**Kick-off: safflower filament picking gantry robot**

A university field team needs a robot that picks safflower filaments, which are picked by hand today. It straddles one row, stops, finds the open flowers itself, cuts each tuft at its neck, leaves the fruit ball on the plant and collects the filaments. We will build five a year. The team maintains them with plain workshop machines and hand tools.

**Crop and ground**
- Plants stand about 780 mm tall. Flower necks are 700 to 780 mm above the ground.
- Each stop must cover at least 90 mm either side of the row's middle and 400 mm along it.
- A cutting edge needs up to 17.5 N to shear a neck. A tuft weighs under 1 g.
- The plants need 350 mm clear width, centred on the row.
- Tyres must stay between 250 and 400 mm from the row's middle.

**Machine**
- At most 1,500 mm wide, 1,200 mm long and 1,600 mm high, with the picking gear at any position. At most 100 kg.
- Drives at 0.25 m/s, turns on the spot at the row's end, and stays put on a 10 % slope with the power off.
- Runs 2.5 hours at an average of 250 W, on 24 V.
- Holds at least 14 litres of filaments. One person empties it without tools.
- Carries the team's laptop (245 x 380 mm, used open), which runs the recognition software over USB.

**Conditions**
- Dusty fields in full sun, up to 40 °C.
- The filaments go into tea, so no lubricant may reach them.
- Emergency stop to ISO 13850, within reach from both sides. Releasing it must not restart anything.

## Design

**What the row demands**

1. **Loads.** The tuft weighs next to nothing, so the Z slide carries only the head: about 4 kg with its carriage, plus 1 kg allowed for hose drag. The machine's mass budget is 75 kg. I size the wheels for 85 kg.

**Standing over the plants**

2. **Two towers and a gantry.** An articulated arm holding 4 kg at 0.5 m needs 4 × 9.81 × 0.5 = 20 N m at its shoulder, with a reducer and a brake. Three straight axes avoid the reducer and leave only Z to be held. The frame is 800 × 900 mm, with towers 150 mm wide.

3. **Bolted slot profile.** The frame is 30 mm profile in 6063-T6, with bought corner brackets. A welded frame would need a jig for five machines and could not be squared again in the field. Two raised rails carry the Y slides at x = ±270. The inner side rails lie below at ±265, so the load goes almost straight down.

4. **Ball screws.** A belt on a 10 mm radius pulley would load the unpowered Z motor with 49 N × 0.010 m = 0.49 N m, and only a brake would keep the head from dropping. A 5 mm lead leaves 49 × 0.005 / 2π = 0.04 N m. Motor detent and nut wipers should hold about 0.06 N m, an estimate to be tested. A head that sinks when the power goes could crush or cut a hand, so the Z motor has a spring-applied brake of 1 N m, 25 times the load. X and Y use the same slide with a 10 mm lead, so one set of plates, carriages and bearings serves all four. Bases are 690 mm long for X and Y, and 520 mm for Z.

5. **Two Y slides.** One slide at the side would carry the 15 kg gantry 270 mm off its rail, a moment of 40 N m on a single guide block. Two slides, 540 mm apart, remove it. Two rear home switches square the gantry.

**Need against supply, axis by axis**

- **Y:** 15 kg at 1 m/s² on a 10 % slope needs 30 N plus friction. The slides give 2 × 300 N.
- **X:** 8.4 kg needs 17 N plus friction; 300 N is available. The overhanging Z slide and head put about 12 N m on the guide block. Over the 15 mm rail that is a couple of 800 N, against a rating of 6.37 kN.
- **Z:** 49 N against 600 N.
- **Slide motors:** 300 N at 10 mm lead, or 600 N at 5 mm, takes 0.53 N m at 90 % efficiency. The motor holds 1.2 N m at rest; its torque at 600 rpm has to be read from the maker's curve.
- **Rollers:** 0.35 N m at a 20 mm radius pulls with 17.5 N. The need is to be tested.
- **Blades:** 2 × 17.5 N × 20 mm / 22 mm of lift = 32 N at the bar, and about 44 N with friction (estimate). The motor gives 69 N.
- **Wheels:** turning on the spot with a scrub coefficient of 0.45 takes 0.45 × 834 N × 370/325 × 0.1 m / 4 = 10.7 N m each. The hub motors give 15 N m.

**Taking the tuft and leaving the ball**

6. **Lift, grip, cut.** Suction stands the filaments up, two 40 mm silicone rollers grip them, and the blades cut 30 mm below the roller axes. The roller gap is nominally 0.6 mm and adjusts from 0.4 to 0.8 mm. Two bent stainless plates stop the fruit ball under the blades.

7. **Two moving blades.** Each travels 20 mm up a 30° slope, which opens 32.6 mm at the flower. One moving blade would need 40 mm of stroke, and the guides already end 3 mm from the casing wall.

8. **One bar drives both.** A 13-tooth pinion lifts a phosphor bronze rack bar by 22 mm. Its slots rise 12 mm over 17.3 mm, so they push the holders at 25° to their guides. Level slots would push at 60°.

9. **Shear gap.** The blades are set 0.1 mm apart, but the guide wheels let the edges float by more. A ramped horn on the upper blade therefore leads the lower edge under it before the edges cross.

10. **Grease stays behind a wall.** Gears, rack and rail sit behind a stainless partition.

**Where the filaments go**

11. **A bought 17 l drum in the left tower.** A bin inside the tower's 90 mm clear width would have to be about 400 mm square and purpose-made. The drum sits in a 257 mm ring that stands 53.5 mm into the passage, which the row allows. A 24 V fan under it draws air through a strainer, so no filament meets the impeller.

12. **Hose.** A 50 mm wire-helix hose, 0.9 m long, hangs slack. A stretch hose would pull on the light drum.

**Power, stopping and leads**

13. **Supply.** The 24 V, 30 Ah battery stands low in the right tower. Drives and fan draw about 30 A rated and 46 A peak, under its 60 A fuse.

14. **Stopping.** Two latching buttons open a safety relay, which drops the contactor. Motion needs a reset, a new command and homing. The wheel brakes of 20 N m and the Z brake close without power. The Z brake opens with the contactor, so after a reset the controller at once lets the slide motors hold still.

15. **Leads.** Drag chains serve X and Y. The head's leads loop behind the Z slide.

**Making five a year**

- Frame profiles: sawn, and drilled or tapped where needed. Slide bases: sawn, then milled for the rail.
- Motor plates, end plates and the head's rear plate: 6061-T6, milled with bores and holes in one set-up. Carriages and bearing blocks: 6061-T6, milled from several sides.
- Trays, chain arms and decks: 5052-H32, laser-cut, with few bends. Sensor brackets and the head's partition: 304 stainless, laser-cut.
- Wheel forks: 4 mm S235. Cabinet: 1.2 mm DC01.
- Casing, hood, drum lid and control box: PA12 powder printing, which needs no mould.
- Blades: 420 stainless, hardened to 54 HRC and ground.
- Gears and pinions: 303 stainless, hobbed.
- Roller sleeves: silicone, moulded on their shafts.
- Bought: motors, screws, rails, bearings, hub wheels, drum, fan, battery, drivers and depth camera.

**Putting it together and keeping it running**

1. Start with the front cross rail. Build the left tower and the rear cross rail onto it, then the right tower. Raised rails and outriggers go on last.
2. Fit forks, wheels and collector.
3. Build the slides on the bench. Set the Y slides parallel, then add X and Z.
4. Build the head's drive on its rear plate and the blades in the casing. Join them and set the gaps.
5. Hang the head, then fit battery, cabinet, chains, leads and hose.
6. Test switches and stops, then calibrate the camera.

Two screws free the hood for cleaning the rollers or changing blades.

**Against the brief**

- **Picking field:** met. From 689 to 799 mm high (700 to 780 asked) it reaches 110 mm left and 165 mm right of the middle (90), and 470 mm along the row (400).
- **Cutting force:** met by calculation, 69 N against 44 N. The cut itself is to be tested.
- **Finding and collecting:** not shown. Whether the camera finds the open flowers, the fruit balls stay on and the tufts reach the drum must be tested on plants.
- **350 mm clear width:** missed. The hose loop hangs over the left of the row, down to about 620 mm with the head 60 mm left of the middle and lower in some positions. Without the hose, the narrower side has 196 mm. The hose must hang from an arm on the gantry and the head's leads from higher up the Z slide, so that over the row they stay above 780 mm in every position, except where they meet the lowered head; the arm, a longer hose and its pull on the head have to be worked out.
- **780 mm plants:** the fixed foot of the Z slide clears them by 15 mm. The hose and the head's lead loop can brush them, and the head's frame goes down among them when it picks.
- **Tyres:** met, 297 to 353 mm from the middle, within 250 to 400.
- **Size:** met, about 1,310 mm wide over the leads (limit 1,500), 1,045 mm long with the head fully forward (1,200), and 1,434 mm high (1,600).
- **Mass:** met. The budget is 75 kg, but a tally with every screw comes nearer 85 kg, of 100 allowed; to be weighed.
- **Speed:** met, 30 rpm × 0.628 m = 0.31 m/s, against 0.25.
- **Turning:** to be tested on the field's soil. The rated torque is enough up to a scrub coefficient of 0.63.
- **10 % slope:** met. It asks 2.1 N m per wheel, against 20 N m of brake.
- **Running time:** met with a new battery, 24 × 30 / 250 = 2.9 h. Once it has aged below 87 % of its capacity, it falls short of 2.5 h. A capacity test each season shows when to replace it.
- **Filaments:** met by volume, about 16 l beside the strainer for the 14 l asked. Above about 11 l they bury it, so the suction with a full drum is to be tested. The hose pulls off, and the drum needs 16 mm of lift to clear its ring, with over 25 mm of room under the rails.
- **Laptop:** met, 245 × 380 mm on a 255 × 474 mm shelf.
- **Emergency stop:** a button on each side and no restart on release; conformity to be tested.
- **Maintenance:** open. Screwed joints need only hand tools, but a plain workshop cannot print casings, hob gears or mould sleeves; a list of spares must be drawn up.
- **Heat and dust:** open, and to be tested once the slides are covered. 100 W in 30 m³/h of air warms the cabinet by about 10 K. Sun on its walls comes on top and is still to be reckoned. The screws have no bellows. The Y slides need them too, but only 10 mm is left behind their carriages at the rear, so longer bases have to be worked out.
- **No lubricant:** missed as drawn, and to be tested once the slides are covered. The head's drive is walled off, but the X and Z screws run open above the row. Both slides need bellows, which also keep dust out. At the bottom of Z's travel only 10 mm is left under its carriage, too little for folded bellows, and its foot cannot come lower over the plants. So the Z slide must grow upward, with a longer drop plate; whether the folds clear the head's motors must be checked.

Other trade-offs: the full X, Y and Z ranges cannot be combined, so software keeps the head inside set boxes. The slides have no encoders, so lost steps show only at homing, and can take the head out of its box; how often it must home is to be settled before release. If the Z driver alone fails, the Z brake stays open, and only detent and wipers hold the head. This is not solved yet: the driver needs a fault output that cuts the brake's current. The longer Z slide that the bellows need adds height, with 166 mm to spare, and some load on X and Y.

**Not yet in the model**

- Keeping grease from the slides off the tea: holds up release.
- Covering the Y slides against dust: holds up release.
- Lifting hose and leads out of the plants: holds up release.
- Closing the Z brake when its driver fails: holds up release.

design.py (build123d, millimetres) builds the pieces and their assembly, and ends with product, the parts list, where each made piece names the folder of its shop programs. Part 1 of 5:

FILE: design.py
"""Safflower filament picking gantry robot: two towers on four wheels, three ball-screw axes and a roller-and-blade head."""
import math
from collections import defaultdict
from functools import cache
from itertools import product as pairs

from build123d import *


# ---- Frame: x across the row, y along it from the near face, z up
PROFILE, HALF = 30, 15
SLOT_30 = dict(size=PROFILE, opening=8.2, lip=2.1, room=16.5, straight=3.1, depth=9, bore=6.8, corner=2, cores=23.2)  # slot 8, for M6 hammer nuts
SLOT_20 = dict(size=20, opening=6.2, lip=1.6, room=11, straight=2, depth=6, bore=4.2, corner=1.5)  # slot 6, for M4 hammer nuts
FRAME_W, FRAME_L, TOWER_W = 800, 900, 150
FRAME_BOTTOM, LEG_L, MID_Z = 220, 780, 840
LEG_TOP = FRAME_BOTTOM + LEG_L
FRAME_TOP, LOW_Z, LOW_TOP = LEG_TOP + PROFILE, FRAME_BOTTOM + HALF, FRAME_BOTTOM + PROFILE
OUTER_X = FRAME_W / 2 - HALF
INNER_X = FRAME_W / 2 - TOWER_W + HALF
TOWER_X = (OUTER_X + INNER_X) / 2
SIDE_RAIL_L, RUNG_L = FRAME_L - 2 * PROFILE, TOWER_W - 2 * PROFILE
RAISED_Y, RAISED_TOP = (105, 755), FRAME_TOP + PROFILE
WHEEL_RUNG_Y = 115
OUTRIGGER_L, OUTRIGGER_END, OUTRIGGER_Y = 405, -690, (360, 680)
CORNER_CORE, LEG_THREAD, KEY_HOLE = 4.2, 22, 6.5
GUSSET_30 = dict(leg=35, width=28, wall=4, rib=2.5, hole=6.6, near=15, far=20)
GUSSET_20 = dict(leg=28, width=18, wall=3, rib=2, hole=4.5, near=15, far=17)

# ---- Screw holes
PITCH = {2.5: 0.45, 3: 0.5, 4: 0.7, 5: 0.8, 6: 1.0, 8: 1.25}
CLEAR = {3: 3.4, 4: 4.5, 5: 5.5, 6: 6.6}
SINK = {3: 6.8, 6: 13.5}  # ISO 10642 heads
DRILL_POINT = 140
PILOT = 2.3  # for 2.9 tapping screws in plastic
CLINCH_HOLE = 5.4  # M4 self-clinching nut
LEAD_IN = 0.4
REAM_STOCK = 0.2
INSERT_D, INSERT_L, INSERT_HOLE = 4, 6, 7.5  # M3 heat-set insert

# ---- Slide: x along it from the motor plate, z up from the base's underside
BASE_W, BASE_H, LONG_L, SHORT_L = 40, 30, 690, 520
RAIL_SEAT, RAIL_CHANNEL, SIDE_SLOT_Z = 29, 15.1, 15
BASE_CORNER, BASE_STOCK = 1, 1  # the extrusion has stock on its underside and top, which are milled with the rail's channel
PORTS, PORT_THREAD = [(-6, 16), (6, 16)], 14  # M5 screw ports of the extrusion
DOWELS, DOWEL_L, DOWEL_SEAT, DOWEL_SLIP, DOWEL_SLOT = [(-15, 26.5), (15, 26.5)], 12, 8, 3.02, 1  # they centre the motor plate and the end plate
AXIS_Z, SCREW_D, LEAD_XY, LEAD_Z = 65, 16, 10, 5  # leads
RAIL_15 = dict(w=15, h=10, waist=12.6, pitch=40, end=6, sink=4.5, top=16, gap=4, wide=32, long=58.8, steel=43.4, bx=25, by=25, deep=4)
RAIL_9 = dict(w=9, h=6.5, waist=7.4, pitch=20, end=5, sink=3.5, top=10, gap=2, wide=20, long=28.9, steel=18.9, bx=10, by=15, deep=3)
RAIL_START, RAIL_SHORTER, RAIL_THREAD = 62, 70, 6
NEMA_23 = dict(side=56.4, long=56, pitch=47.14, hole=5.1, deep=5, pilot=38.1, boss=1.6, shaft=8, reach=21, flat=7.5, front=5, rear=14, corner=4, room=4.8, socket=0)
NEMA_17 = dict(side=42.3, long=48, pitch=31, hole=3, deep=4.5, pilot=22, boss=2, shaft=5, reach=24, flat=4.5, front=8, rear=9, corner=4.5, room=0, socket=5)
BRAKE_23 = NEMA_23 | dict(long=96, rear=54)  # the Z motor, with a spring-applied brake in its rear cap
MOTOR_PLATE_T, MOTOR_PLATE_W, MOTOR_SEAT = 8, 57, 38.15  # NEMA 23 pilot
BLOCK_X, BLOCK_T, BLOCK_TOP = 39, 18, 80
FIXED_BEARING, FLOATING_BEARING, ROLLER_BEARING = (12, 24, 6, 15.8), (10, 26, 8, 15.1), (6, 13, 5, 8.2)  # 6901, 6000, 686: bore, outside, width, inner ring
BLOCK_BORE, BLOCK_FEET, BLOCK_THREAD = 20, (4.5, 13.5), 11
BLOCK_TONGUE = (RAIL_15["w"], 0.8)  # lies in the rail's channel
RETAINER_T, RETAINER_SIZE, RETAINER_BORE, RETAINER_PITCH, RETAINER_THREAD = 2, (39, 28), 20.5, 31, 5.5
SHOULDER_X = BLOCK_X + 2 * FIXED_BEARING[2]
COUPLING_X, COUPLING_L, COUPLING_D, DRIVE_END_X, LOCK_NUT_X = 1, 30, 25, 19, 31.5
END_PLATE_T, END_PLATE_TOP = 10, 82
BUFFER_D, BUFFER_L, BUFFER_THREAD, BUFFER_Z, STUD_L = 10, 8, 7.5, 47.5, 6
STOP_SPACERS = {"Right stop spacer": 50, "Front stop spacer": 70, "Left stop spacer": 90}  # the buffers on them are met before the Z slide meets the frame
CARRIAGE_L, CARRIAGE_W, CARRIAGE_TOP = 60, 48, 86
CARRIAGE_BOTTOM = RAIL_SEAT + RAIL_15["top"]
CARRIAGE_HOLES, CARRIAGE_THREAD, CARRIAGE_FLOOR, SCREW_WELL = list(pairs((-25, 25), (-20, 20))), 8, 5, 6.5
NUT_D, NUT_SEAT, NUT_FLANGE, NUT_CIRCLE, NUT_THREAD = 28, 28.05, (48, 40, 10), 38, 7.5
NUT_HOLES = [(NUT_CIRCLE / 2 * math.cos(math.radians(a)), NUT_CIRCLE / 2 * math.sin(math.radians(a))) for a in (45, 135, 225, 315)]
SENSOR, SENSOR_GAP, SENSOR_HOLES = (18, 34, 18), 1, (42, 53)  # inductive switch, 18 square
BRACKET_T, BRACKET_W, BRACKET_FOOT, BRACKET_TOP, BRACKET_REACH = 2, 20, 5, 41.5, 58

# ---- Gantry, with the head lowered over the row
Y_SLIDE_X, Y_SLIDE_START, Y_CARRIAGE = 270, 80, 580
X_SLIDE_START, X_BACK, X_AXIS_Z, X_CARRIAGE = 378, 640, 1182, -60
Z_SLIDE_START, Z_CARRIAGE = 1330, 945
# The controller's ranges of x, y and z depend on the height. In each of these boxes the head and its leads clear the frame and the barrel
REACH = {"over the row": ((-50, 225), (-320, 150), (-95, 15)),
         "over the barrel": ((-105, 225), (-180, 150), (15, 170)),
         "between the raised rails": ((-105, 225), (-60, 150), (170, 255)),
         "under the right middle rail": ((-50, 280), (-125, 150), (-95, -30)),
         "behind the barrel": ((-120, 225), (145, 150), (-95, -90))}
X_RANGE, Y_RANGE, Z_RANGE = ((min(box[k][0] for box in REACH.values()), max(box[k][1] for box in REACH.values())) for k in range(3))
Y_HOME, Y_LIMIT, X_SWITCH, Z_HOME = 640, 150, 192, 95  # from the motor plates; on X, either side of the middle
FOOT_Z, FOOT_T, FOOT_W, FOOT_L, FOOT_H, FOOT_BOLTS = RAISED_TOP + CARRIAGE_TOP, 8, 54, 100, 92, (-14, 14)
TRAY_T, TRAY_X, TRAY_BOTTOM, TRAY_TOP, TRAY_W = 2, (-326, 374), 1210, 1243, 38
TRAY_HOLE_Z, TRAY_PITCH, TRAY_HOLES, TRAY_POST_X = 1224, 40, 17, 130
POST_BOTTOM = 1168
ADAPTER_T, ADAPTER_W, ADAPTER_Z, ADAPTER_CHANNEL, ADAPTER_SEAT, ADAPTER_BOLTS = 8, 66, (-25, 48), 1, BASE_W + 0.4, (0, 36)
Z_BACK = X_BACK - CARRIAGE_TOP - ADAPTER_T + ADAPTER_CHANNEL
Z_FACE = Z_BACK - CARRIAGE_TOP
CHAIN_H, CHAIN_W, LINK, LINK_PLATE, LINK_PIN, BEND_LINKS = 18, 26, 25, 1.4, 5, 4  # cable chain 15 x 20, R 30
CHAIN_CAMBER, CHAIN_FOOT, CHAIN_FOOT_T, CHAIN_STAND, CHAIN_HOLES = [-10, 14, -4], 40, 2, 1, (19, 34)
X_CHAIN_Y, X_CHAIN_BEND, X_CHAIN_LINKS = 658, 185, (16, 9)  # links in the lower and the upper run
Y_CHAIN_X, Y_CHAIN_BEND, Y_CHAIN_LINKS = -353, 320, (5, 10)
Y_TRAY_X, Y_TRAY_Y, Y_TRAY_LIP, Y_TRAY_BOLTS, Y_ARM_REACH = (-398, -335), (150, 600), 20, (190, 375, 560), 74
ARM_T, X_ARM_W, X_ARM_BOLTS = 2, 42, (1244, 1264)
BOW_X, BOW_R, BOW_SPAN, BOW_RISE, BOW_SCREWS = -320, 58, 46, 22, (0, 16)

# ---- Head: origin at the cutting point, y along the rollers towards the motors
HEAD_AT = (X_CARRIAGE, 341, 784)
HEAD_RAIL_X, HEAD_RAIL_Y, HEAD_RAIL_TOP, HEAD_BAR_Y = 70, (200, 530), 13, 280
HEAD_RAIL_L, HEAD_BAR_L = HEAD_RAIL_Y[1] - HEAD_RAIL_Y[0], 2 * HEAD_RAIL_X - SLOT_20["size"]
BAR_THREAD = 13
DROP_T, DROP_W, DROP_TOP, DROP_WING, DROP_ARCH = 6, 56, 35, 36, (96, 14)
LEAD_BOLTS, LEAD_ARM, LEAD_ARM_W, LEAD_BACK, LEAD_TIP = (495, 519), 36, 14, 588, -8  # the bracket that takes the head's leads behind the Z slide
INCLINE, BLADE_STROKE = 30, 20
COS, SIN = math.cos(math.radians(INCLINE)), math.sin(math.radians(INCLINE))
ROLLER_D, ROLLER_L, ROLLER_GAP, ROLLER_Z, ROLLER_RIBS, ROLLER_RIB = 40, 65, 0.6, 30, 24, (2, 0.6)
ROLLER_X = (ROLLER_D + ROLLER_GAP) / 2
CORE_D, GEAR_SEAT_D, NECK_D, SHAFT_FLAT, SHAFT_FLAT_L, END_PLAY, JOURNAL_GRIP = 20, 10, 8, 4, 5, 0.6, 0.005
MODULE, GEAR_TEETH, GEAR_SHIFT, PINION_TEETH, RACK_PINION_TEETH, RACK_PINION_SHIFT, BACKLASH = 1, 40, 0.2, 20, 13, 0.25, 0.08  # the roller gears are in full mesh at the least gap, 0.4
GEAR_FACE, GEAR_L, GEAR_HUB, PINION_HUB, RACK_PINION_HUB, PINION_BORE, SET_SCREW_Z, GEAR_Y, RACK_PINION_Y = 7, 15, 16, 14, 11, 5.02, 11, 67, 52.5
ROLLER_MOTOR = (-ROLLER_X, ROLLER_Z - MODULE * ((GEAR_TEETH + PINION_TEETH) / 2 + GEAR_SHIFT))
BLADE_MOTOR = (23, -3)
CASE_HALF, CASE_FRONT, CASE_REAR, CASE_TOP, CASE_BOTTOM, CASE_WALL, CASE_FRONT_WALL = 59.5, -42, 69, 56, -64, 3, 4
SKIRT_HALF, SKIRT_Z = 66, -9  # the casing widens under the head's rails
CASE_STEP, FLOOR_W, MOUTH_W, MOUTH_REAR = 44.5, -19, 60, 20  # the floor is an inverted V as far as the step
CASE_BOSSES, CASE_BOSS_D = [(-52, 49), (52, 49), (-30, -58), (30, -58)], 10
HOOD_Z, HOOD_PLAY, HOOD_SCREW_X, HOOD_LUG, HOOD_LIP = 38, 0.25, 63, (9, 4), (2, 36, 3)
SHROUD_GAP, SHROUD_HALF, SHROUD_WALL, SHROUD_TONGUE, SHROUD_BOTTOM, BEARING_HOLE = 1, 34, 2.5, 24, 22, 14
HOOD_Y = (-ROLLER_L / 2 - SHROUD_GAP, CASE_STEP + CASE_WALL)
PARTITION_T, PARTITION_PLAY, PARTITION_LAP, PARTITION_POSTS, PARTITION_SPACER, PARTITION_HOLE, PARTITION_SLOT = 1, 0.5, 2, [(-50, 12), (50, 12), (0, 47)], 20, 15.2, 4
EAR_T, EAR_L, EAR_BOLTS = 3.5, 64, (-18, 18)
WINDOW, WINDOW_Y, WINDOW_Z = (32, 8), -16, (-16, -29, -42)
SPIGOT_D, SPIGOT_L, CONE_D, CONE_H = 50, 18, 36, 48
REAR_T, SHAFT_HOLE, HEAD_MOTOR_SEAT = 5, 10.5, 22.05  # NEMA 17 pilot
CARRIER, CARRIER_PITCH, CARRIER_BORE, CARRIER_HOLE, CARRIER_SEAT = (34, 17, 7), 25, 10, 4, ROLLER_BEARING[2] + END_PLAY
GUIDE_Y, GUIDE_W, GUIDE_U, GUIDE_TOP, GUIDE_FLOOR, GUIDE_LIP, GUIDE_ROOM, GUIDE_SCREWS = 34, 27, (12, 74), -7.5, 4, 2, 23, (25, 60)
WHEEL_BEARING, WHEEL_WASHER, WHEEL_WASHER_D, WHEEL_TRACK = (3, 10, 4), 0.5, 5, 8  # 623, with a washer on its inner ring alone
WHEEL_D, WHEEL_ROOT, WHEEL_L, WHEEL_BORE, WHEEL_GROOVE = 14, 12, WHEEL_BEARING[2], 10.03, (0.96, 3.04)
WHEEL_U, WHEEL_PITCH = 30.5, 17
GUIDE_WHEELS, SET_WHEEL = [(WHEEL_U + k * WHEEL_PITCH, WHEEL_TRACK / 2) for k in (-1, 1)], (WHEEL_U, -WHEEL_TRACK / 2)  # two run on one lip, and the middle one is set against the other
SET_WHEEL_HOLE, NUT_POCKET, SET_KEY_HOLE = 3.8, (5.6, 4, 3.4), 4
GUIDE_GAP = WHEEL_ROOT + WHEEL_TRACK + 0.04
HOLDER_U, HOLDER_W, HOLDER_T, PIN_U, PIN_D, PIN_HOLE, PIN_L, PIN_SEAT = (9, 51), 26, 6, 36, 3, 2.98, 24, 12
BLADE_T, BLADE_BACK, BLADE_Y, BLADE_BEVEL, BLADE_SET, BLADE_SCREWS = 1.5, 33, (-18, GUIDE_Y + HOLDER_W / 2), 22.5, 1.5, [(26, -9.5), (26, 9.5)]
OVERLAP, SHEAR_GAP, LIP_R, SHIM_T, SHIM_L = 2, 0.1, 2.5, 3, 14  # the blades rise alike, so the upper one's level lip slides over the lower one's level bevel, as in shears
RAKE, HORN_W, HORN_REACH, HORN_RAMP, HORN_R = 2, 6, 7, 3, 1  # the upper blade's horn leads the lower edge under it, and the raked edges then cross from the heel to the tip
HEEL_Y = BLADE_Y[1] - HORN_W - 2 * HORN_R
EDGE_U = -OVERLAP / 2 / COS
LIP_Z = SHEAR_GAP - EDGE_U * SIN
SUPPORT_T, SUPPORT_U, SUPPORT_X, SUPPORT_Y, SUPPORT_CLEAR, SUPPORT_SCREWS = 1.5, (11, 69), 27, (-30, 19), 0.8, [(59, -14), (59, 14)]
YOKE_T, YOKE_BAR, YOKE_BLOCK, YOKE_SLOT, YOKE_SPOT, YOKE_SPOT_D, YOKE_FILLET = 5, 10, (24, 18), 3.1, 1.5, 6, 2.25
LIFT = 22  # of the slide bar, whose slots rise outward so that they push the holders nearly along their guides
SLOT_RISE = LIFT - BLADE_STROKE * SIN
PIN_X = [(PIN_U + s) * COS - HOLDER_T / 2 * SIN for s in (0, BLADE_STROKE)]
YOKE_Z = -(PIN_U + BLADE_STROKE) * SIN - HOLDER_T / 2 * COS - SLOT_RISE
RACK_X, RACK_BACK, RACK_GAPS, RACK_TOP = BLADE_MOTOR[0] - MODULE * (RACK_PINION_TEETH / 2 + RACK_PINION_SHIFT), 7, range(-8, 2), BLADE_MOTOR[1] + math.pi * MODULE
YOKE_RAIL_L, YOKE_RAIL_Z, YOKE_RAIL_SCREWS, YOKE_SENSOR, YOKE_SENSOR_GAP = 70, -22.5, (-52.5, 7.5), (-19, -43), 0.4
YOKE_SENSOR_PITCH = 0.5  # inductive switches have the fine thread M5 x 0.5
CAMERA, CAMERA_TILT, CAMERA_HOLES, CAMERA_BACK = (90, 25, 25), 30, 45, (-6, 23)
MOUNT_L, MOUNT_T, MOUNT_BOLTS = 114, 3, (-51, 51)

# ---- Running gear
TYRE_D, TYRE_W, RIM_D, AXLE_D, AXLE_FLATS, WHEEL_Y, LUGS = 200, 55, 140, 12, 10, 80, 20
AXLE_STUB = 25  # threaded, beyond the shoulder
AXLE_WASHER_D, AXLE_WASHER_T, AXLE_WASHER_PLAY, AXLE_TAB = 28, 4, 0.1, (7, 3.5)  # anti-rotation washer
BRAKE_LEVER = (10, 55, 2)
CHEEK_T, CHEEK_X, CHEEK_L, CHEEK_NOSE, CHEEK_BOLTS = 4, 35, 100, 22, (-30, 30)

# ---- Collector
BARREL_AT, BARREL_D, BARREL_WALL = (-TOWER_X, 232), 250, 3
FLOOR_T, FAN_BASE_D, FAN_BASE_H, FAN_WALL = 3, 257, 110, 2
POST, POST_H, POST_THREAD, POST_SCREWS = 12, 86, 8, (20, 66)
DECK_D, DECK_T, SEAL, SEAL_T = 252, 3, (190, 220, 8), 5.5  # the seal as the suction squeezes it
DECK_Z = LOW_TOP + FLOOR_T + POST_H
BARREL_Z = DECK_Z + DECK_T + SEAL_T
BARREL_H, SHOULDER_H, SHOULDER_R, BARREL_NECK, BARREL_NECK_H, BARREL_RIM = 395, 353, 35, 148, 18, 6
BARREL_MOUTH, BUNG, BUNG_PITCH, BUNG_COLLAR = 136, 59.6, 2.309, (70, 14)  # G2 outlet in the floor
NECK_STARTS, NECK_LEAD, NECK_RIB, NECK_ARC, NECK_RIB_Z = 3, 18, (2, 3, 1.6), 110, BARREL_H - 8.5  # the drum's thread: depth, root and tip of a rib
LID_D, LID_H, LID_WALL, LID_OVER, PORT_ANGLE, PORT_Z, PORT_REACH = 160, 68, 3, 14, 80, 40, 112
LID_PLAY, LID_ARC, LID_RIB_DROP, LID_TURN, LID_GASKET, LID_GASKET_T = 0.4, 110, 2.2, 120, (134, 150, 3), 2
PORT_BEAD = (52, 9, 3)  # diameter, length of its lead-in and of its back; it stretches the cuff by 5 %
GRIP, GRIP_ANGLE, GRIP_Z = (28, 68, 9), 240, 310
FAN_D, FAN_H, FAN_INLET, FAN_CIRCLE = 130, 62, 44, 110
SCREEN_PIPE, SCREEN_H, GUARD_W, GUARD_SLOTS = 62, 240, 8, [(-18, 26), (-6, 44), (6, 44), (18, 26)]
BASE_CIRCLE = 2 * math.sqrt((FAN_BASE_D / 2 - FAN_WALL) ** 2 - (POST / 2) ** 2) - POST
POST_ANGLES, VENTS, BASE_VENT, BASE_VENT_Z = range(45, 360, 90), range(55, 126, 10), (8, 60), 45
DRAIN_D, DRAIN_Y, FLOOR_Y, FLOOR_BOLTS = 10, -60, (100, 386), [(-OUTER_X, 109), (-OUTER_X, 374), (-INNER_X, 374)]

# ---- Battery, cabinet, control box, laptop
BATTERY, BATTERY_Y, BATTERY_TRAY_L, BATTERY_LIP, STRAP_W, STRAP_FOOT, SHEET_T = (130, 260, 190), 520, 330, 25, 40, 28, 2
PAD, PAD_T = (STRAP_W, 100, 3), 2  # foam, free and squeezed
CABINET, CABINET_D, CABINET_T, CABINET_Y, CABINET_Z = 350, 128, 1.2, 425, 860
CABINET_BOLTS = list(pairs((-155, 155), (LEG_TOP + HALF - CABINET_Z, MID_Z - CABINET_Z)))
FRONT_D, FRONT_PLAY, FRONT_GAP, FRONT_SCREWS, FRONT_SCREW_Z = 18, 0.25, 0.6, (-150, 0, 150), 120
FRONT_SIZE, FRONT_FACE = CABINET + 2 * (FRONT_PLAY + CABINET_T), CABINET_D + FRONT_GAP + CABINET_T
OPENING, DOOR_X, DOOR_T, GASKET_W, GASKET_FREE, GASKET_T = (268, 300), 16, 2, 18, 6, 4
SHOULDER_SCREW, DOOR_HOLE = dict(d=6, long=GASKET_T + DOOR_T, thread=5, head=9, high=3), 6.4
GLAND_HOLE, STOP_HOLE, STOP_AT, RESET_AT = 16.2, 22.3, (120, 92), (65, 92)
VENT_BORE, VENT_PITCH, FILTER, COOLER, COOLER_AT, OUTLET_AT = 76, 71.5, (86, 10), (80, 25), (-85, 62), (-60, 85)  # 80 mm fan
FRONT_GLANDS, FLOOR_GLANDS = [(-155, 30 * k - 95) for k in range(6)], [(28 * k - 140, 95 - 35 * (k % 2)) for k in range(11)]
PANEL, PANEL_T = 336, 6
DRIVER, WHEEL_DRIVER, CONTACTOR, FUSE_BLOCK, CONVERTER, FAN_RELAY, TERMINAL_STRIP = (34, 118, 76), (80, 110, 36), (45, 78, 60), (50, 90, 36), (58, 74, 22), (28, 56, 30), (24, 88, 30)
BRANCH_BLOCK, SAFETY_RELAY = (50, 120, 36), (23, 90, 85)
UNITS = {"Stepper driver": (DRIVER, [(-100 + 44 * k, 85, 0) for k in range(6)]), "Wheel driver": (WHEEL_DRIVER, [(15, -40, 0), (97, -40, 0)]),
         "Contactor": (CONTACTOR, [(-51, -35, 0)]), "Safety relay": (SAFETY_RELAY, [(-87, -35, 0)]), "Terminal strip": (TERMINAL_STRIP, [(-113, -35, 0)]),
         "Fuse block": (FUSE_BLOCK, [(-85, -128, 90)]), "Branch fuse block": (BRANCH_BLOCK, [(28, -128, 90)]), "Converter": (CONVERTER, [(119, -132, 0)]),
         "Fan relay": (FAN_RELAY, [(153, 30, 0)])}  # size, and each one's place and turn
BOX_AT, BOX_FOOT, BOX_RIM, BOX_H, BOX_WALL, BOX_FEET, BOX_LID_T = (490, 352), (80, 156), (94, 170), 42, 3, 3, 3
BOX_SCREWS, BOX_POSTS, BOX_CABLES = (-30, 30), list(pairs((-39, 39), (-77, 77))), (-55, -35)
GROMMET, GROMMET_Z = dict(hole=12, groove=3, bore=8, flange=16, lip=2), 30
BOARD, BOARD_HOLES, BOARD_Z, BOARD_PLUGS, USB_SLOT = (68, 140, 1.6), list(pairs((-29, 29), (-58, 58))), 13, ((17, -50), (17, -11)), (-12, 18, 14, 19)
HANDLE, HANDLE_Y, HANDLE_T = (88, 36, 26), 58, 6
LAPTOP, LAPTOP_AT, LAPTOP_LID, LAPTOP_FEET, SHELF_LIP = (245, 380, 18), (-572, 520), (7, 236), 4, 12
SHELF, SHELF_AT, SHELF_BOLTS = (LAPTOP[0] + 10, 474), (LAPTOP_AT[0], 562), (-90, 90)
STATION, STATION_AT, STATION_SCREWS, STATION_ENTRY = (68, 68, 53), (-18, 188), [(-27, -20), (27, 20)], 14  # stop button beside the laptop
HOSE_D, HOSE_BORE, CUFF_L, CUFF_PITCH = 56, 49.6, 66, 6

LOW, HIGH = (Align.CENTER, Align.CENTER, Align.MIN), (Align.CENTER, Align.CENTER, Align.MAX)
EAST, WEST, BACK, FRONT, UP, DOWN = (Vector(v) for v in ((1, 0, 0), (-1, 0, 0), (0, 1, 0), (0, -1, 0), (0, 0, 1), (0, 0, -1)))


# ======== Features that many pieces share
def seat(at, normal=UP, along=None):
    """A place whose z is the normal."""
    return Plane(origin=at, x_dir=along, z_dir=normal).location


def ring_of(diameter, angles):
    return [(diameter / 2 * math.cos(math.radians(a)), diameter / 2 * math.sin(math.radians(a))) for a in angles]


def square_of(pitch, centre=(0, 0)):
    return [(centre[0] + a * pitch / 2, centre[1] + b * pitch / 2) for a, b in pairs((-1, 1), (-1, 1))]


def bore(d, depth, lead_in=0):
    """A flat-bottomed hole down from each current location."""
    Cylinder(d / 2, depth, align=HIGH, mode=Mode.SUBTRACT)
    if lead_in:
        Cone(d / 2, d / 2 + lead_in, lead_in, align=HIGH, mode=Mode.SUBTRACT)


def drill_depth(d, thread):
    return thread + 3 * PITCH[d]


def point_length(d):
    return d / 2 / math.tan(math.radians(DRILL_POINT / 2))


def tapped(d, thread):
    """A blind tapped hole with the drill's run-out and point."""
    core = d - PITCH[d]
    bore(d, thread)
    bore(core, drill_depth(d, thread))
    with Locations((0, 0, -drill_depth(d, thread))):
        Cone(0, core / 2, point_length(core), align=HIGH, mode=Mode.SUBTRACT)


def reamed(d, depth):
    """A blind reamed hole with the drill's point."""
    core = round(d - REAM_STOCK, 1)
    bore(d, depth)
    with Locations((0, 0, -depth)):
        Cone(0, core / 2, point_length(core), align=HIGH, mode=Mode.SUBTRACT)


def countersunk(d, depth):
    bore(CLEAR[d], depth)
    Cone(CLEAR[d] / 2, SINK[d] / 2, (SINK[d] - CLEAR[d]) / 2, align=HIGH, mode=Mode.SUBTRACT)


def bent_strip(points, t, r=None):
    """The section of a bent sheet: points follow one face, and the metal lies to their left."""
    r, line = r or t, [Vector(p) for p in points]
    ways = [(b - a).normalized() for a, b in zip(line, line[1:])]
    lefts = [Vector(-w.Y, w.X) for w in ways]
    shifts = [lefts[0], *((a + b) / (1 + a.dot(b)) for a, b in zip(lefts, lefts[1:])), lefts[-1]]
    other = [p + s * t for p, s in zip(line, shifts)]
    with BuildSketch() as strip:
        with BuildLine():
            Polyline(*line, *other[::-1], close=True)
        make_face()
        for k, (a, b) in enumerate(zip(ways, ways[1:]), 1):
            inside, outside = (other[k], line[k]) if a.cross(b).Z > 0 else (line[k], other[k])
            fillet(strip.vertices().sort_by_distance(inside)[0], r)
            fillet(strip.vertices().sort_by_distance(outside)[0], r + t)
    return strip.sketch


def folded_tray(w, l, h, t):
    """A sheet with four flanges folded up, relieved at the corners; w, l and h are outside sizes."""
    with BuildPart() as tray:
        for plane, across, along, gap in ((Plane.XZ, w, l, 0), (Plane.YZ, l, w, t + 0.2)):
            section = plane * bent_strip([(-across / 2, h), (-across / 2, 0), (across / 2, 0), (across / 2, h)], t)
            extrude(section, amount=along / 2 - 2 * t - 0.5, both=True)
            with Locations(*[Location(plane) * Pos(k * (across - t) / 2, (h + 3 * t + 1) / 2) for k in (-1, 1)]):
                Box(t, h - 3 * t - 1, along - 2 * (gap or 0.2))
    return tray.part


def slot_cut(slot):
    """One T-slot, opening at y = 0 and reaching down."""
    mouth, room, knee = slot["opening"] / 2, slot["room"] / 2, slot["lip"] + slot["straight"]
    half = [(mouth, 1), (mouth, -slot["lip"]), (room, -slot["lip"]), (room, -knee), (room - slot["depth"] + knee, -slot["depth"])]
    with BuildSketch() as cut:
        with BuildLine():
            Polyline(*[(-x, y) for x, y in half], *half[::-1], close=True)
        make_face()
    return cut.sketch


def gear_outline(teeth, shift=0):
    """Involute teeth of 20 degrees, one of them on +x."""
    pitch, pressure = MODULE * teeth / 2, math.radians(20)
    base, tip, root = pitch * math.cos(pressure), pitch + MODULE * (1 + shift), pitch - MODULE * (1.25 - shift)
    involute = lambda a: math.tan(a) - a
    half = lambda r: (MODULE * (math.pi / 2 + 2 * shift * math.tan(pressure)) - BACKLASH) / (2 * pitch) + involute(pressure) - involute(math.acos(min(base / r, 1)))
    polar = lambda r, a: (r * math.cos(a), r * math.sin(a))
    start, step, edges = max(base, root), 2 * math.pi / teeth, []
    for a in (k * step for k in range(teeth)):
        for side in (-1, 1):
            edges.append(Edge.make_three_point_arc(*(polar(r, a + side * half(r)) for r in (start, (start + tip) / 2, tip))))
            if root < base:
                edges.append(Edge.make_line(polar(root, a + side * half(root)), polar(start, a + side * half(start))))
        edges.append(Edge.make_three_point_arc(*(polar(tip, a + k * half(tip)) for k in (-1, 0, 1))))
        edges.append(Edge.make_three_point_arc(polar(root, a + half(root)), polar(root, a + step / 2), polar(root, a + step - half(root))))
    return Face(Wire.combine(edges)[0])


def turned(profile):
    """A solid of revolution about z, from (radius, z) corners."""
    with BuildPart() as piece:
        with BuildSketch(Plane.XZ):
            with BuildLine():
                Polyline(*profile, close=True)
            make_face()
        revolve(axis=Axis.Z)
    return piece.part


def link_turns(links, travel=0):
    """The angle at each pin of a cable chain whose moving end has gone so far towards the bend."""
    start = links[0] + travel / (2 * LINK)
    return [180 / BEND_LINKS * max(0, min(1, k - start + 1, start + BEND_LINKS - k)) for k in range(sum(links) + BEND_LINKS - len(CHAIN_CAMBER))] + CHAIN_CAMBER


def chain_links(bend, links):
    """The place of each link, from the fixed end on; bend is the first pin of the bend."""
    places = [bend * Pos(-links[0] * LINK, 0)]
    for turn in link_turns(links)[1:]:
        places.append(places[-1] * Pos(LINK, 0) * Rot(Y=-turn))
    return places


def chain_feet(places):
    """The end links' four screw holes, on the sheets that they lie on."""
    return ([places[0] * Pos(LINK - u, 0, -CHAIN_H / 2) for u in CHAIN_HOLES], [places[-1] * seat((u, 0, CHAIN_H / 2 + CHAIN_STAND), DOWN) for u in CHAIN_HOLES])


X_CHAIN = chain_links(Pos(X_CHAIN_BEND, X_CHAIN_Y, TRAY_TOP + CHAIN_H / 2), X_CHAIN_LINKS)
Y_CHAIN = chain_links(seat((Y_CHAIN_X, Y_CHAIN_BEND, FRAME_TOP + TRAY_T + CHAIN_H / 2), UP, FRONT), Y_CHAIN_LINKS)
X_ARM_Z, Y_ARM_Z = (chain_feet(chain)[1][0].position.Z for chain in (X_CHAIN, Y_CHAIN))

# ======== Frame
def profile_section(slot):
    with BuildSketch() as section:
        RectangleRounded(slot["size"], slot["size"], slot["corner"])
        Circle(slot["bore"] / 2, mode=Mode.SUBTRACT)
        with PolarLocations(slot["size"] / 2, 4):
            add(slot_cut(slot), rotation=-90, mode=Mode.SUBTRACT)
        if "cores" in slot:
            with Locations(*square_of(slot["cores"])):
                Circle(CORNER_CORE / 2, mode=Mode.SUBTRACT)
    return section.sketch


def profile(length):
    with BuildPart() as bar:
        extrude(profile_section(SLOT_30), amount=length / 2, both=True)
    return bar.part


def make_leg():
    with BuildPart() as leg:
        add(profile(LEG_L))
        with Locations((0, 0, LEG_L / 2)):
            bore(8, LEG_THREAD)
    return leg.part


def key_holes():
    return [seat((HALF, 0, k * x), EAST) for k, x in pairs((-1, 1), (INNER_X, OUTER_X))]


def make_cross_rail():
    """A key reaches the legs' screws through its four holes."""
    with BuildPart() as rail:
        add(profile(FRAME_W))
        with Locations(*key_holes()):
            bore(KEY_HOLE, PROFILE)
    return rail.part


def make_side_rail():
    return profile(SIDE_RAIL_L)


def make_rung():
    return profile(RUNG_L)


def make_outrigger():
    return profile(OUTRIGGER_L)


def make_fork_cheek():
    """Origin on the wheel's axis; the cheek stands on +x. The slot takes the flats of an M12 hub motor axle."""
    top = FRAME_BOTTOM - TYRE_D / 2
    with BuildPart() as cheek:
        extrude(Plane.XZ * bent_strip([(CHEEK_X + CHEEK_T, -CHEEK_NOSE), (CHEEK_X + CHEEK_T, top - CHEEK_T), (TOWER_W / 2, top - CHEEK_T)], CHEEK_T, 5), amount=CHEEK_L / 2, both=True)
        with BuildSketch(Plane.YZ) as side:
            with BuildLine():
                Polyline((-CHEEK_NOSE, -CHEEK_NOSE), (CHEEK_NOSE, -CHEEK_NOSE), (CHEEK_L / 2, top - 30), (CHEEK_L / 2, top), (-CHEEK_L / 2, top), (-CHEEK_L / 2, top - 30), close=True)
            make_face()
            fillet(side.vertices().group_by(Axis.Y)[0], 10)
            with Locations((0, -CHEEK_NOSE / 2)):
                Rectangle(AXLE_FLATS + 0.3, CHEEK_NOSE + AXLE_D, mode=Mode.SUBTRACT)
            fillet([v for v in side.vertices() if abs(v.Y - AXLE_D / 2) < 0.01], 2)
        extrude(amount=TOWER_W, mode=Mode.INTERSECT)
        with Locations(*[(OUTER_X - TOWER_X, y, top) for y in CHEEK_BOLTS]):
            bore(CLEAR[6], CHEEK_T)
    return cheek.part


# ======== Slides
def base_section(stock=0):
    with BuildSketch() as section:
        with Locations((0, BASE_H / 2)):
            RectangleRounded(BASE_W, BASE_H, BASE_CORNER)
            Rectangle(BASE_W - 2 * BASE_CORNER, BASE_H + 2 * stock)
        with Locations(Pos(BASE_W / 2, SIDE_SLOT_Z) * Rot(Z=-90), Pos(-BASE_W / 2, SIDE_SLOT_Z) * Rot(Z=90), Rot(Z=180)):
            add(slot_cut(SLOT_30), mode=Mode.SUBTRACT)
        with Locations(*PORTS):
            Circle((5 - PITCH[5]) / 2, mode=Mode.SUBTRACT)
    return section.sketch


def rail_holes(rail, length):
    count = int((length - 2 * rail["end"]) // rail["pitch"]) + 1
    return [rail["pitch"] * (k - (count - 1) / 2) for k in range(count)]


def rail_screws(length):
    return [RAIL_START + (length - RAIL_SHORTER) / 2 + x for x in rail_holes(RAIL_15, length - RAIL_SHORTER)]


def slide_base(length):
    with BuildPart() as base:
        extrude(Plane.YZ * base_section(), amount=length, dir=EAST)
        with Locations((length / 2, 0, RAIL_SEAT)):
            Box(length, RAIL_CHANNEL, BASE_H - RAIL_SEAT, align=LOW, mode=Mode.SUBTRACT)
        with Locations(*[(x, 0, RAIL_SEAT) for x in rail_screws(length)]):
            tapped(3, RAIL_THREAD)
        with Locations(*[(BLOCK_X + x, 0, RAIL_SEAT) for x in BLOCK_FEET]):
            bore(CLEAR[4], RAIL_SEAT)
        with Locations(*[seat((x, y, z), way) for x, way in ((0, WEST), (length, EAST)) for y, z in PORTS]):
            bore(5, PORT_THREAD)
        with Locations(*[seat((x, y, z), way) for x, way in ((0, WEST), (length, EAST)) for y, z in DOWELS]):
            reamed(PIN_HOLE, DOWEL_SEAT)
    return base.part


def make_long_base():
    return slide_base(LONG_L)


def make_short_base():
    return slide_base(SHORT_L)


def motor_plate_outline():
    with BuildSketch() as outline:
        with Locations((0, AXIS_Z)):
            RectangleRounded(MOTOR_PLATE_W, MOTOR_PLATE_W, 3)
        with Locations((0, AXIS_Z / 2)):
            RectangleRounded(BASE_W, AXIS_Z, 1)
        fillet([v for v in outline.vertices() if abs(abs(v.X) - BASE_W / 2) < 0.01 and v.Y > BASE_H], 5.25)
    return outline.sketch


def dowel_holes():
    """A round hole places the plate, and a slot in line with it keeps it from turning."""
    with BuildSketch() as holes:
        with Locations(DOWELS[0]):
            Circle(DOWEL_SLIP / 2)
        with Locations(DOWELS[1]):
            SlotCenterToCenter(DOWEL_SLOT, DOWEL_SLIP)
    return holes.sketch


def make_motor_plate():
    """The motor seats on the face at z = 0."""
    with BuildPart() as plate:
        extrude(motor_plate_outline(), amount=MOTOR_PLATE_T, dir=DOWN)
        with Locations((0, AXIS_Z)):
            bore(MOTOR_SEAT, MOTOR_PLATE_T, LEAD_IN)
        with Locations(*square_of(NEMA_23["pitch"], (0, AXIS_Z))):
            bore(4, MOTOR_PLATE_T)
        with Locations(*PORTS):
            bore(CLEAR[5], MOTOR_PLATE_T)
        extrude(dowel_holes(), amount=MOTOR_PLATE_T, dir=DOWN, mode=Mode.SUBTRACT)
    return plate.part


def block_outline(foot=BASE_H):
    with BuildSketch() as outline:
        with Locations((0, (BLOCK_TOP + foot) / 2)):
            Rectangle(BASE_W, BLOCK_TOP - foot)
        chamfer(outline.vertices().group_by(Axis.Y)[-1], 1)
    return outline.sketch


def make_bearing_block():
    """The face at z = 0 looks at the motor; the seat takes two 6901 bearings."""
    with BuildPart() as block:
        extrude(block_outline(), amount=BLOCK_T, dir=DOWN)
        with Locations((0, BASE_H - BLOCK_TONGUE[1] / 2)):
            Box(*BLOCK_TONGUE, BLOCK_T, align=HIGH)
        with Locations((0, AXIS_Z)):
            bore(FIXED_BEARING[1], 2 * FIXED_BEARING[2], LEAD_IN)
            bore(BLOCK_BORE, BLOCK_T)
        with Locations(*[(k * RETAINER_PITCH / 2, AXIS_Z) for k in (-1, 1)]):
            tapped(3, RETAINER_THREAD)
        with Locations(seat((0, BUFFER_Z, -BLOCK_T), DOWN)):
            tapped(4, BUFFER_THREAD)
        with Locations(*[seat((0, BASE_H - BLOCK_TONGUE[1], -x), FRONT) for x in BLOCK_FEET]):
            tapped(4, BLOCK_THREAD)
    return block.part


def make_retainer():
    with BuildPart() as retainer:
        with BuildSketch():
            RectangleRounded(*RETAINER_SIZE, 4)
            Circle(RETAINER_BORE / 2, mode=Mode.SUBTRACT)
            with GridLocations(RETAINER_PITCH, 1, 2, 1):
                Circle(CLEAR[3] / 2, mode=Mode.SUBTRACT)
        extrude(amount=RETAINER_T)
    return retainer.part


def end_plate_outline():
    with BuildSketch() as outline:
        with Locations((0, END_PLATE_TOP / 2)):
            Rectangle(BASE_W, END_PLATE_TOP)
        chamfer(outline.vertices().group_by(Axis.Y)[-1], 3)
    return outline.sketch


def make_end_plate():
    """The face at z = 0 looks at the carriage; a 6000 bearing floats in the bore."""
    with BuildPart() as plate:
        extrude(end_plate_outline(), amount=END_PLATE_T, dir=DOWN)
        with Locations((0, AXIS_Z)):
            bore(FLOATING_BEARING[1], END_PLATE_T, LEAD_IN)
        with Locations(*PORTS):
            bore(CLEAR[5], END_PLATE_T)
        extrude(dowel_holes(), amount=END_PLATE_T, dir=DOWN, mode=Mode.SUBTRACT)
        with Locations((0, BUFFER_Z)):
            bore(4, END_PLATE_T)
    return plate.part


def make_carriage():
    """Origin on the screw's axis; the ball nut's flange seats on the -x face."""
    top, bottom = CARRIAGE_TOP - AXIS_Z, CARRIAGE_BOTTOM - AXIS_Z
    with BuildPart() as carriage:
        with Locations((0, 0, bottom)):
            Box(CARRIAGE_L, CARRIAGE_W, top - bottom, align=LOW)
        with Locations(*[(x, y, top) for x, y in square_of(RAIL_15["bx"])]):
            bore(CLEAR[3], top - bottom)
            bore(SCREW_WELL, top - bottom - CARRIAGE_FLOOR)
        with Locations(*[(x, y, top) for x, y in CARRIAGE_HOLES]):
            tapped(4, CARRIAGE_THREAD)
        with Locations(seat((-CARRIAGE_L / 2, 0, 0), WEST)):
            bore(NUT_SEAT, CARRIAGE_L, LEAD_IN)
        with Locations(*[seat((-CARRIAGE_L / 2, y, z), WEST) for y, z in NUT_HOLES]):
            tapped(5, NUT_THREAD)
    return carriage.part


def make_sensor_bracket():
    """In the slide's frame, on its +y side."""
    with BuildPart() as bracket:
        extrude(Plane.YZ * bent_strip([(BRACKET_REACH, BRACKET_TOP), (BASE_W / 2, BRACKET_TOP), (BASE_W / 2, BRACKET_FOOT)], BRACKET_T), amount=BRACKET_W / 2, both=True)
        with Locations(seat((0, BASE_W / 2, SIDE_SLOT_Z), FRONT)):
            bore(CLEAR[6], BRACKET_T)
        with Locations(*[(0, y, BRACKET_TOP) for y in SENSOR_HOLES]):
            bore(CLEAR[3], BRACKET_T)
    return bracket.part


# ======== Gantry
def foot_holes():
    """Clearance holes for the carriage and for the X slide, and tapped holes for the chain tray."""
    back = X_BACK + FOOT_T
    return ([(x, Y_CARRIAGE + y - back, FOOT_T) for y, x in CARRIAGE_HOLES], [(x, 0, X_AXIS_Z - FOOT_Z) for x in FOOT_BOLTS],
            [(k * TRAY_PITCH / 2, 0, TRAY_HOLE_Z - FOOT_Z) for k in (-1, 0, 1)])


def foot_section():
    with BuildSketch() as section:
        Rectangle(FOOT_L, FOOT_T, align=(Align.MAX, Align.MIN))
        Rectangle(FOOT_T, FOOT_H, align=(Align.MAX, Align.MIN))
    return section.sketch


def make_gantry_foot():
    """A length of angle; origin at its heel."""
    on_carriage, on_slide, on_tray = foot_holes()
    with BuildPart() as foot:
        extrude(Plane.YZ * foot_section(), amount=FOOT_W / 2, both=True)
        with Locations(*on_carriage):
            bore(CLEAR[4], FOOT_T)
        with Locations(*[seat(p, BACK) for p in on_slide]):
            bore(CLEAR[6], FOOT_T)
        with Locations(*[seat(p, BACK) for p in on_tray]):
            bore(5, FOOT_T)
    return foot.part


def make_tray_post():
    """Origin on the X slide's back slot."""
    with BuildPart() as post:
        with BuildSketch():
            with Locations((0, (POST_BOTTOM + FOOT_Z + FOOT_H) / 2 - X_AXIS_Z)):
                Rectangle(FOOT_W, FOOT_Z + FOOT_H - POST_BOTTOM)
            with Locations(*[(x, 0) for x in FOOT_BOLTS]):
                Circle(CLEAR[6] / 2, mode=Mode.SUBTRACT)
            with Locations((0, TRAY_HOLE_Z - X_AXIS_Z)):
                Circle(5 / 2, mode=Mode.SUBTRACT)
        extrude(amount=FOOT_T)
    return post.part


def make_x_tray():
    """The perforated angle on which the X chain lies; origin on its top, over the face that meets the feet."""
    with BuildPart() as tray:
        extrude(Plane.YZ.offset(TRAY_X[0]) * bent_strip([(TRAY_W - TRAY_T, 0), (-TRAY_T, 0), (-TRAY_T, TRAY_BOTTOM - TRAY_TOP)], TRAY_T), amount=TRAY_X[1] - TRAY_X[0], dir=EAST)
        with Locations(*[seat((-Y_SLIDE_X + TRAY_PITCH * (k - 1), 0, TRAY_HOLE_Z - TRAY_TOP), BACK) for k in range(TRAY_HOLES)]):
            bore(CLEAR[5], TRAY_T)
        with Locations(*[(p.position.X, X_CHAIN_Y - X_BACK) for p in chain_feet(X_CHAIN)[0]], *[(BOW_X + x, X_CHAIN_Y - X_BACK) for x in BOW_SCREWS]):
            bore(CLEAR[3], TRAY_T)
    return tray.part


def make_cable_bow():
    """An arched channel that leads the cables over the tray's end."""
    with BuildPart() as bow:
        with BuildSketch(Plane.XZ):
            with Locations((0, BOW_RISE - BOW_R)):
                Circle(BOW_R)
            Rectangle(2 * BOW_SPAN, BOW_RISE, align=(Align.CENTER, Align.MIN), mode=Mode.INTERSECT)
            with Locations((-BOW_SPAN / 2, 0)):
                Ellipse(BOW_SPAN / 3.5, BOW_RISE / 3, mode=Mode.SUBTRACT)
        extrude(amount=CHAIN_W / 2, both=True)
        with BuildSketch(Plane.XZ):
            with Locations((0, BOW_RISE - BOW_R)):
                Circle(BOW_R + 1)
                Circle(BOW_R - 9, mode=Mode.SUBTRACT)
        extrude(amount=CHAIN_W / 2 - 3, both=True, mode=Mode.SUBTRACT)
        with Locations(*[seat((x, 0, 0), DOWN) for x in BOW_SCREWS]):
            bore(PILOT, 8.5)
    return bow.part


def adapter_outline():
    with BuildSketch() as outline:
        with Locations((0, sum(ADAPTER_Z) / 2)):
            RectangleRounded(ADAPTER_W, ADAPTER_Z[1] - ADAPTER_Z[0], 3)
    return outline.sketch


def make_z_adapter():
    """The face at z = 0 lies on the X carriage; the Z slide's base stands in the channel."""
    with BuildPart() as adapter:
        extrude(adapter_outline(), amount=ADAPTER_T)
        with Locations((0, 0, ADAPTER_T)):
            Box(ADAPTER_SEAT, 4 * ADAPTER_W, ADAPTER_CHANNEL, align=HIGH, mode=Mode.SUBTRACT)
        with Locations(*[(x, y, ADAPTER_T) for x, y in CARRIAGE_HOLES]):
            bore(CLEAR[4], ADAPTER_T)
        with Locations(*[seat((0, y, 0), DOWN) for y in ADAPTER_BOLTS]):
            countersunk(6, ADAPTER_T)
    return adapter.part


def make_x_chain_arm():
    """Origin on the Z slide's back slot, level with the underside of the chain's upper run."""
    reach, top = X_CHAIN_Y + CHAIN_W / 2 - Z_BACK, X_ARM_Z
    with BuildPart() as arm:
        extrude(Plane.YZ * bent_strip([(reach, 0), (0, 0), (0, X_ARM_BOLTS[0] - 10 - top)], ARM_T), amount=X_ARM_W / 2, both=True)
        with Locations(*[seat((0, 0, z - top), FRONT) for z in X_ARM_BOLTS]):
            bore(CLEAR[6], ARM_T)
        with Locations(*[(p.position.X - X_CARRIAGE, X_CHAIN_Y - Z_BACK) for p in chain_feet(X_CHAIN)[1]]):
            bore(CLEAR[3], ARM_T)
    return arm.part


def make_y_tray():
    with BuildPart() as tray:
        extrude(Plane.XZ.offset(-Y_TRAY_Y[0]) * bent_strip([(Y_TRAY_X[0], 0), (Y_TRAY_X[1], 0), (Y_TRAY_X[1], Y_TRAY_LIP)], TRAY_T), amount=Y_TRAY_Y[1] - Y_TRAY_Y[0], dir=BACK)
        with Locations(*[(-OUTER_X, y, TRAY_T) for y in Y_TRAY_BOLTS]):
            bore(CLEAR[6], TRAY_T)
        with Locations(*[(Y_CHAIN_X, p.position.Y, TRAY_T) for p in chain_feet(Y_CHAIN)[0]]):
            bore(CLEAR[3], TRAY_T)
    return tray.part


def make_y_chain_arm():
    """Origin on the back of the left foot, between its two bolts; the chain ends on the flange."""
    x, z, back = Y_CHAIN_X + Y_SLIDE_X, Y_ARM_Z - ARM_T - X_AXIS_Z, X_BACK + FOOT_T
    with BuildPart() as arm:
        extrude(Plane.YZ.offset(x) * bent_strip([(-Y_ARM_REACH, z), (ARM_T, z), (ARM_T, z + 20)], ARM_T), amount=CHAIN_W / 2, both=True)
        with BuildSketch(Plane.XZ):
            with BuildLine():
                Polyline((x - CHAIN_W / 2, z + 20), (x + CHAIN_W / 2, z + 20), (x + CHAIN_W / 2, z + 34), (-FOOT_W / 2, -12), (FOOT_W / 2, -12), (FOOT_W / 2, 12), (-FOOT_W / 2 - 14, 12), (x - CHAIN_W / 2, z + 48), close=True)
            make_face()
            with Locations(*[(b, 0) for b in FOOT_BOLTS]):
                Circle(CLEAR[6] / 2, mode=Mode.SUBTRACT)
        extrude(amount=ARM_T, dir=BACK)
        with Locations(*[(x, p.position.Y - back, z + ARM_T) for p in chain_feet(Y_CHAIN)[1]]):
            bore(CLEAR[3], ARM_T)
    return arm.part


# ======== Head frame
def drop_threads():
    return [(k * HEAD_RAIL_X, HEAD_AT[2] + HEAD_RAIL_TOP + GUSSET_20["far"] - Z_CARRIAGE) for k in (-1, 1)]


def make_drop_plate():
    """Origin at the middle of the Z carriage; the wings stand on the head's rails."""
    foot, wing = HEAD_AT[2] + HEAD_RAIL_TOP - Z_CARRIAGE, HEAD_RAIL_X + SLOT_20["size"] / 2
    with BuildPart() as plate:
        with BuildSketch() as outline:
            with BuildLine():
                half = [(DROP_ARCH[0] / 2, foot + DROP_ARCH[1]), (DROP_ARCH[0] / 2, foot), (wing, foot), (wing, foot + DROP_WING), (DROP_W / 2, foot + DROP_WING + 14), (DROP_W / 2, DROP_TOP)]
                Polyline(*half, *[(-x, y) for x, y in half[::-1]], close=True)
            make_face()
            fillet([v for v in outline.vertices() if v.Y > foot + 1], 4)
            with Locations(*[(y, x) for x, y in CARRIAGE_HOLES]):
                Circle(CLEAR[4] / 2, mode=Mode.SUBTRACT)
            with Locations(*drop_threads()):
                Circle(4 / 2, mode=Mode.SUBTRACT)
        extrude(amount=DROP_T)
    return plate.part

def make_head_rail():
    with BuildPart() as rail:
        extrude(profile_section(SLOT_20), amount=HEAD_RAIL_L)
        with Locations(seat((SLOT_20["size"] / 2, 0, HEAD_BAR_Y - HEAD_RAIL_Y[0]), EAST)):
            bore(CLEAR[5], SLOT_20["size"])
    return rail.part


def make_head_bar():
    with BuildPart() as bar:
        extrude(profile_section(SLOT_20), amount=HEAD_BAR_L / 2, both=True)
        with Locations(*[seat(way * HEAD_BAR_L / 2, way) for way in (UP, DOWN)]):
            bore(5, BAR_THREAD)
    return bar.part


def make_lead_bracket():
    """It lies on the right head rail, and reaches round behind the Z slide; the leads are tied through its pairs of holes."""
    outer, start = HEAD_RAIL_X + SLOT_20["size"] / 2, LEAD_BOLTS[0] - 10
    with BuildPart() as bracket:
        with BuildSketch() as outline:
            with BuildLine():
                Polyline((outer, start), (outer, LEAD_BACK), (LEAD_TIP, LEAD_BACK), (LEAD_TIP, LEAD_BACK - LEAD_ARM_W), (outer - LEAD_ARM, LEAD_BACK - LEAD_ARM_W), (outer - LEAD_ARM, start), close=True)
            make_face()
            fillet(outline.vertices(), 4)
            with Locations(*[(HEAD_RAIL_X, y) for y in LEAD_BOLTS]):
                Circle(CLEAR[4] / 2, mode=Mode.SUBTRACT)
            with Locations((outer - LEAD_ARM / 2, LEAD_BACK - LEAD_ARM), (LEAD_TIP + LEAD_ARM_W, LEAD_BACK - LEAD_ARM_W / 2)):
                with GridLocations(8, 1, 2, 1):
                    Circle(CLEAR[3] / 2, mode=Mode.SUBTRACT)
        extrude(amount=ARM_T)
    return bracket.part


def camera_place():
    """The middle of the camera's back, in the mount's frame; z is the line of sight."""
    tilt = math.radians(CAMERA_TILT)
    return seat((0, *CAMERA_BACK), (0, -math.cos(tilt), -math.sin(tilt)), EAST)


def make_camera_mount():
    with BuildPart() as mount:
        Box(MOUNT_L, SLOT_20["size"], MOUNT_T, align=LOW)
        with Locations(camera_place() * Pos(0, -7.5)):
            Box(CAMERA_HOLES + 14, CAMERA[2] + 11, MOUNT_T, align=HIGH)
        with Locations(*[(x, 0, MOUNT_T) for x in MOUNT_BOLTS]):
            bore(CLEAR[4], MOUNT_T)
        with Locations(*[camera_place() * Pos(k * CAMERA_HOLES / 2, 0) for k in (-1, 1)]):
            bore(CLEAR[3], MOUNT_T)
    return mount.part


# ======== Head
def incline(side, y=0):
    """x runs down the slope from the cutting point, z is square to it; z = 0 is the blade's underside."""
    return seat((0, y, 0), (side * SIN, 0, COS), (side * COS, 0, -SIN))


def slope_z(x, w):
    return (w - abs(x) * SIN) / COS


def on_slope(u, w):
    """x and z of a place on the right incline."""
    return u * COS + w * SIN, w * COS - u * SIN


def across(y):
    return Plane.XZ.offset(-y)


def head_section(wall=0, floor=None):
    """The casing's outline, or its inside at a wall's depth; floor: the w of an inverted V, in place of the flat bottom."""
    upper, lower, shoulder = CASE_HALF - wall, SKIRT_HALF - wall, SKIRT_Z - wall * math.tan(math.radians(22.5))
    half = [(upper, CASE_TOP - wall), (upper, shoulder), (lower, shoulder - lower + upper), (lower, slope_z(lower, floor) if floor else CASE_BOTTOM + wall)]
    with BuildSketch() as section:
        with BuildLine():
            Polyline(*half, *[(0, slope_z(0, floor))] if floor else [], *[(-x, z) for x, z in half[::-1]], close=True)
        make_face()
        if not wall:
            rows = section.vertices().group_by(Axis.Y)
            fillet([*rows[-1], *([] if floor else rows[0])], 4)
            fillet([v for v in section.vertices() if abs(v.Y - SKIRT_Z) < 0.01], 5.25)
    return section.sketch


def carrier_screws():
    return [(k * ROLLER_X + j * CARRIER_PITCH / 2, ROLLER_Z) for k, j in pairs((-1, 1), (-1, 1))]


def casing_inserts():
    """For the rear plate, the front carriers and the hood."""
    return ([seat((x, CASE_REAR, z), BACK) for x, z in CASE_BOSSES], [seat((x, CASE_FRONT, z), FRONT) for x, z in carrier_screws()],
            [Pos(k * HOOD_SCREW_X, 0, HOOD_Z) for k in (-1, 1)])


def make_casing():
    """Its front holes pass the bearings, so it comes off the rollers with its carriers, and their gap stays set."""
    inner, front, support_y = CASE_HALF - CASE_WALL, CASE_FRONT + CASE_FRONT_WALL, sum(SUPPORT_Y) / 2
    rear_inserts, front_inserts, hood_inserts = casing_inserts()
    with BuildPart() as casing:
        extrude(across(CASE_FRONT) * head_section(floor=FLOOR_W - CASE_WALL), amount=CASE_STEP - CASE_FRONT, dir=BACK)
        extrude(across(CASE_STEP) * head_section(), amount=CASE_REAR - CASE_STEP, dir=BACK)
        for side in (-1, 1):  # ears, with a gusset at each end
            reach = HEAD_RAIL_X + SLOT_20["size"] / 2 - 1
            with Locations((side * (reach + inner) / 2, 0, HEAD_RAIL_TOP)):
                Box(reach - inner, EAR_L, EAR_T, align=LOW)
            for y in (-EAR_L / 2, EAR_L / 2 - CASE_WALL):
                with BuildSketch(across(y)):
                    with BuildLine():
                        Polyline((side * inner, HEAD_RAIL_TOP + 1), (side * reach, HEAD_RAIL_TOP + 1), (side * reach, HEAD_RAIL_TOP + 8), (side * inner, HOOD_Z), close=True)
                    make_face()
                extrude(amount=CASE_WALL, dir=BACK)
        with Locations(*hood_inserts):
            Cylinder(HOOD_LUG[0] / 2, HOOD_Z - HEAD_RAIL_TOP - 1, align=HIGH)
        extrude(across(front) * head_section(CASE_WALL, FLOOR_W), amount=CASE_REAR - front, dir=BACK, mode=Mode.SUBTRACT)
        extrude(across(HOOD_Y[1]) * head_section(CASE_WALL), amount=CASE_REAR - HOOD_Y[1], dir=BACK, mode=Mode.SUBTRACT)
        with Locations((0, sum(HOOD_Y) / 2, HOOD_Z)):
            Box(2 * SKIRT_HALF, HOOD_Y[1] - HOOD_Y[0], CASE_TOP, align=LOW, mode=Mode.SUBTRACT)
        with Locations((0, (front + HOOD_Y[0]) / 2, SHROUD_BOTTOM - 2)):  # the front wall stands close to the rollers' ends
            Box(2 * inner, HOOD_Y[0] - front, CASE_TOP - CASE_WALL - SHROUD_BOTTOM + 2, align=LOW)
        with Locations((0, (front + MOUTH_REAR) / 2, 0)):  # the flower comes in here
            Box(MOUTH_W, MOUTH_REAR - front, -CASE_BOTTOM, align=HIGH, mode=Mode.SUBTRACT)
        with BuildSketch(Plane.YZ):  # air inlets
            with Locations(*[(WINDOW_Y, z) for z in WINDOW_Z]):
                SlotOverall(*WINDOW)
        extrude(amount=SKIRT_HALF, both=True, mode=Mode.SUBTRACT)
        with Locations(*rear_inserts):
            Cylinder(CASE_BOSS_D / 2, CASE_REAR - HOOD_Y[1], align=HIGH)
        with Locations(*rear_inserts, *hood_inserts):
            bore(INSERT_D, INSERT_HOLE)
        with Locations(*front_inserts):
            bore(INSERT_D, HOOD_Y[0] - CASE_FRONT)
        with Locations(*[seat((k * ROLLER_X, CASE_FRONT, ROLLER_Z), FRONT) for k in (-1, 1)]):
            bore(BEARING_HOLE, HOOD_Y[0] - CASE_FRONT)
        with Locations(*[incline(k, support_y) * seat((u, y, FLOOR_W - CASE_WALL), DOWN) for k in (-1, 1) for u, y in SUPPORT_SCREWS]):
            Cylinder(4, 9, align=HIGH)
            bore(PILOT, 9)
        with Locations(*[incline(k, GUIDE_Y) * Pos(u, 0, FLOOR_W) for k in (-1, 1) for u in GUIDE_SCREWS]):
            bore(CLEAR[3], CASE_WALL)
        with Locations(*[(k * HEAD_RAIL_X, y, HEAD_RAIL_TOP + EAR_T) for k in (-1, 1) for y in EAR_BOLTS]):
            bore(CLEAR[4], EAR_T)
    return casing.part
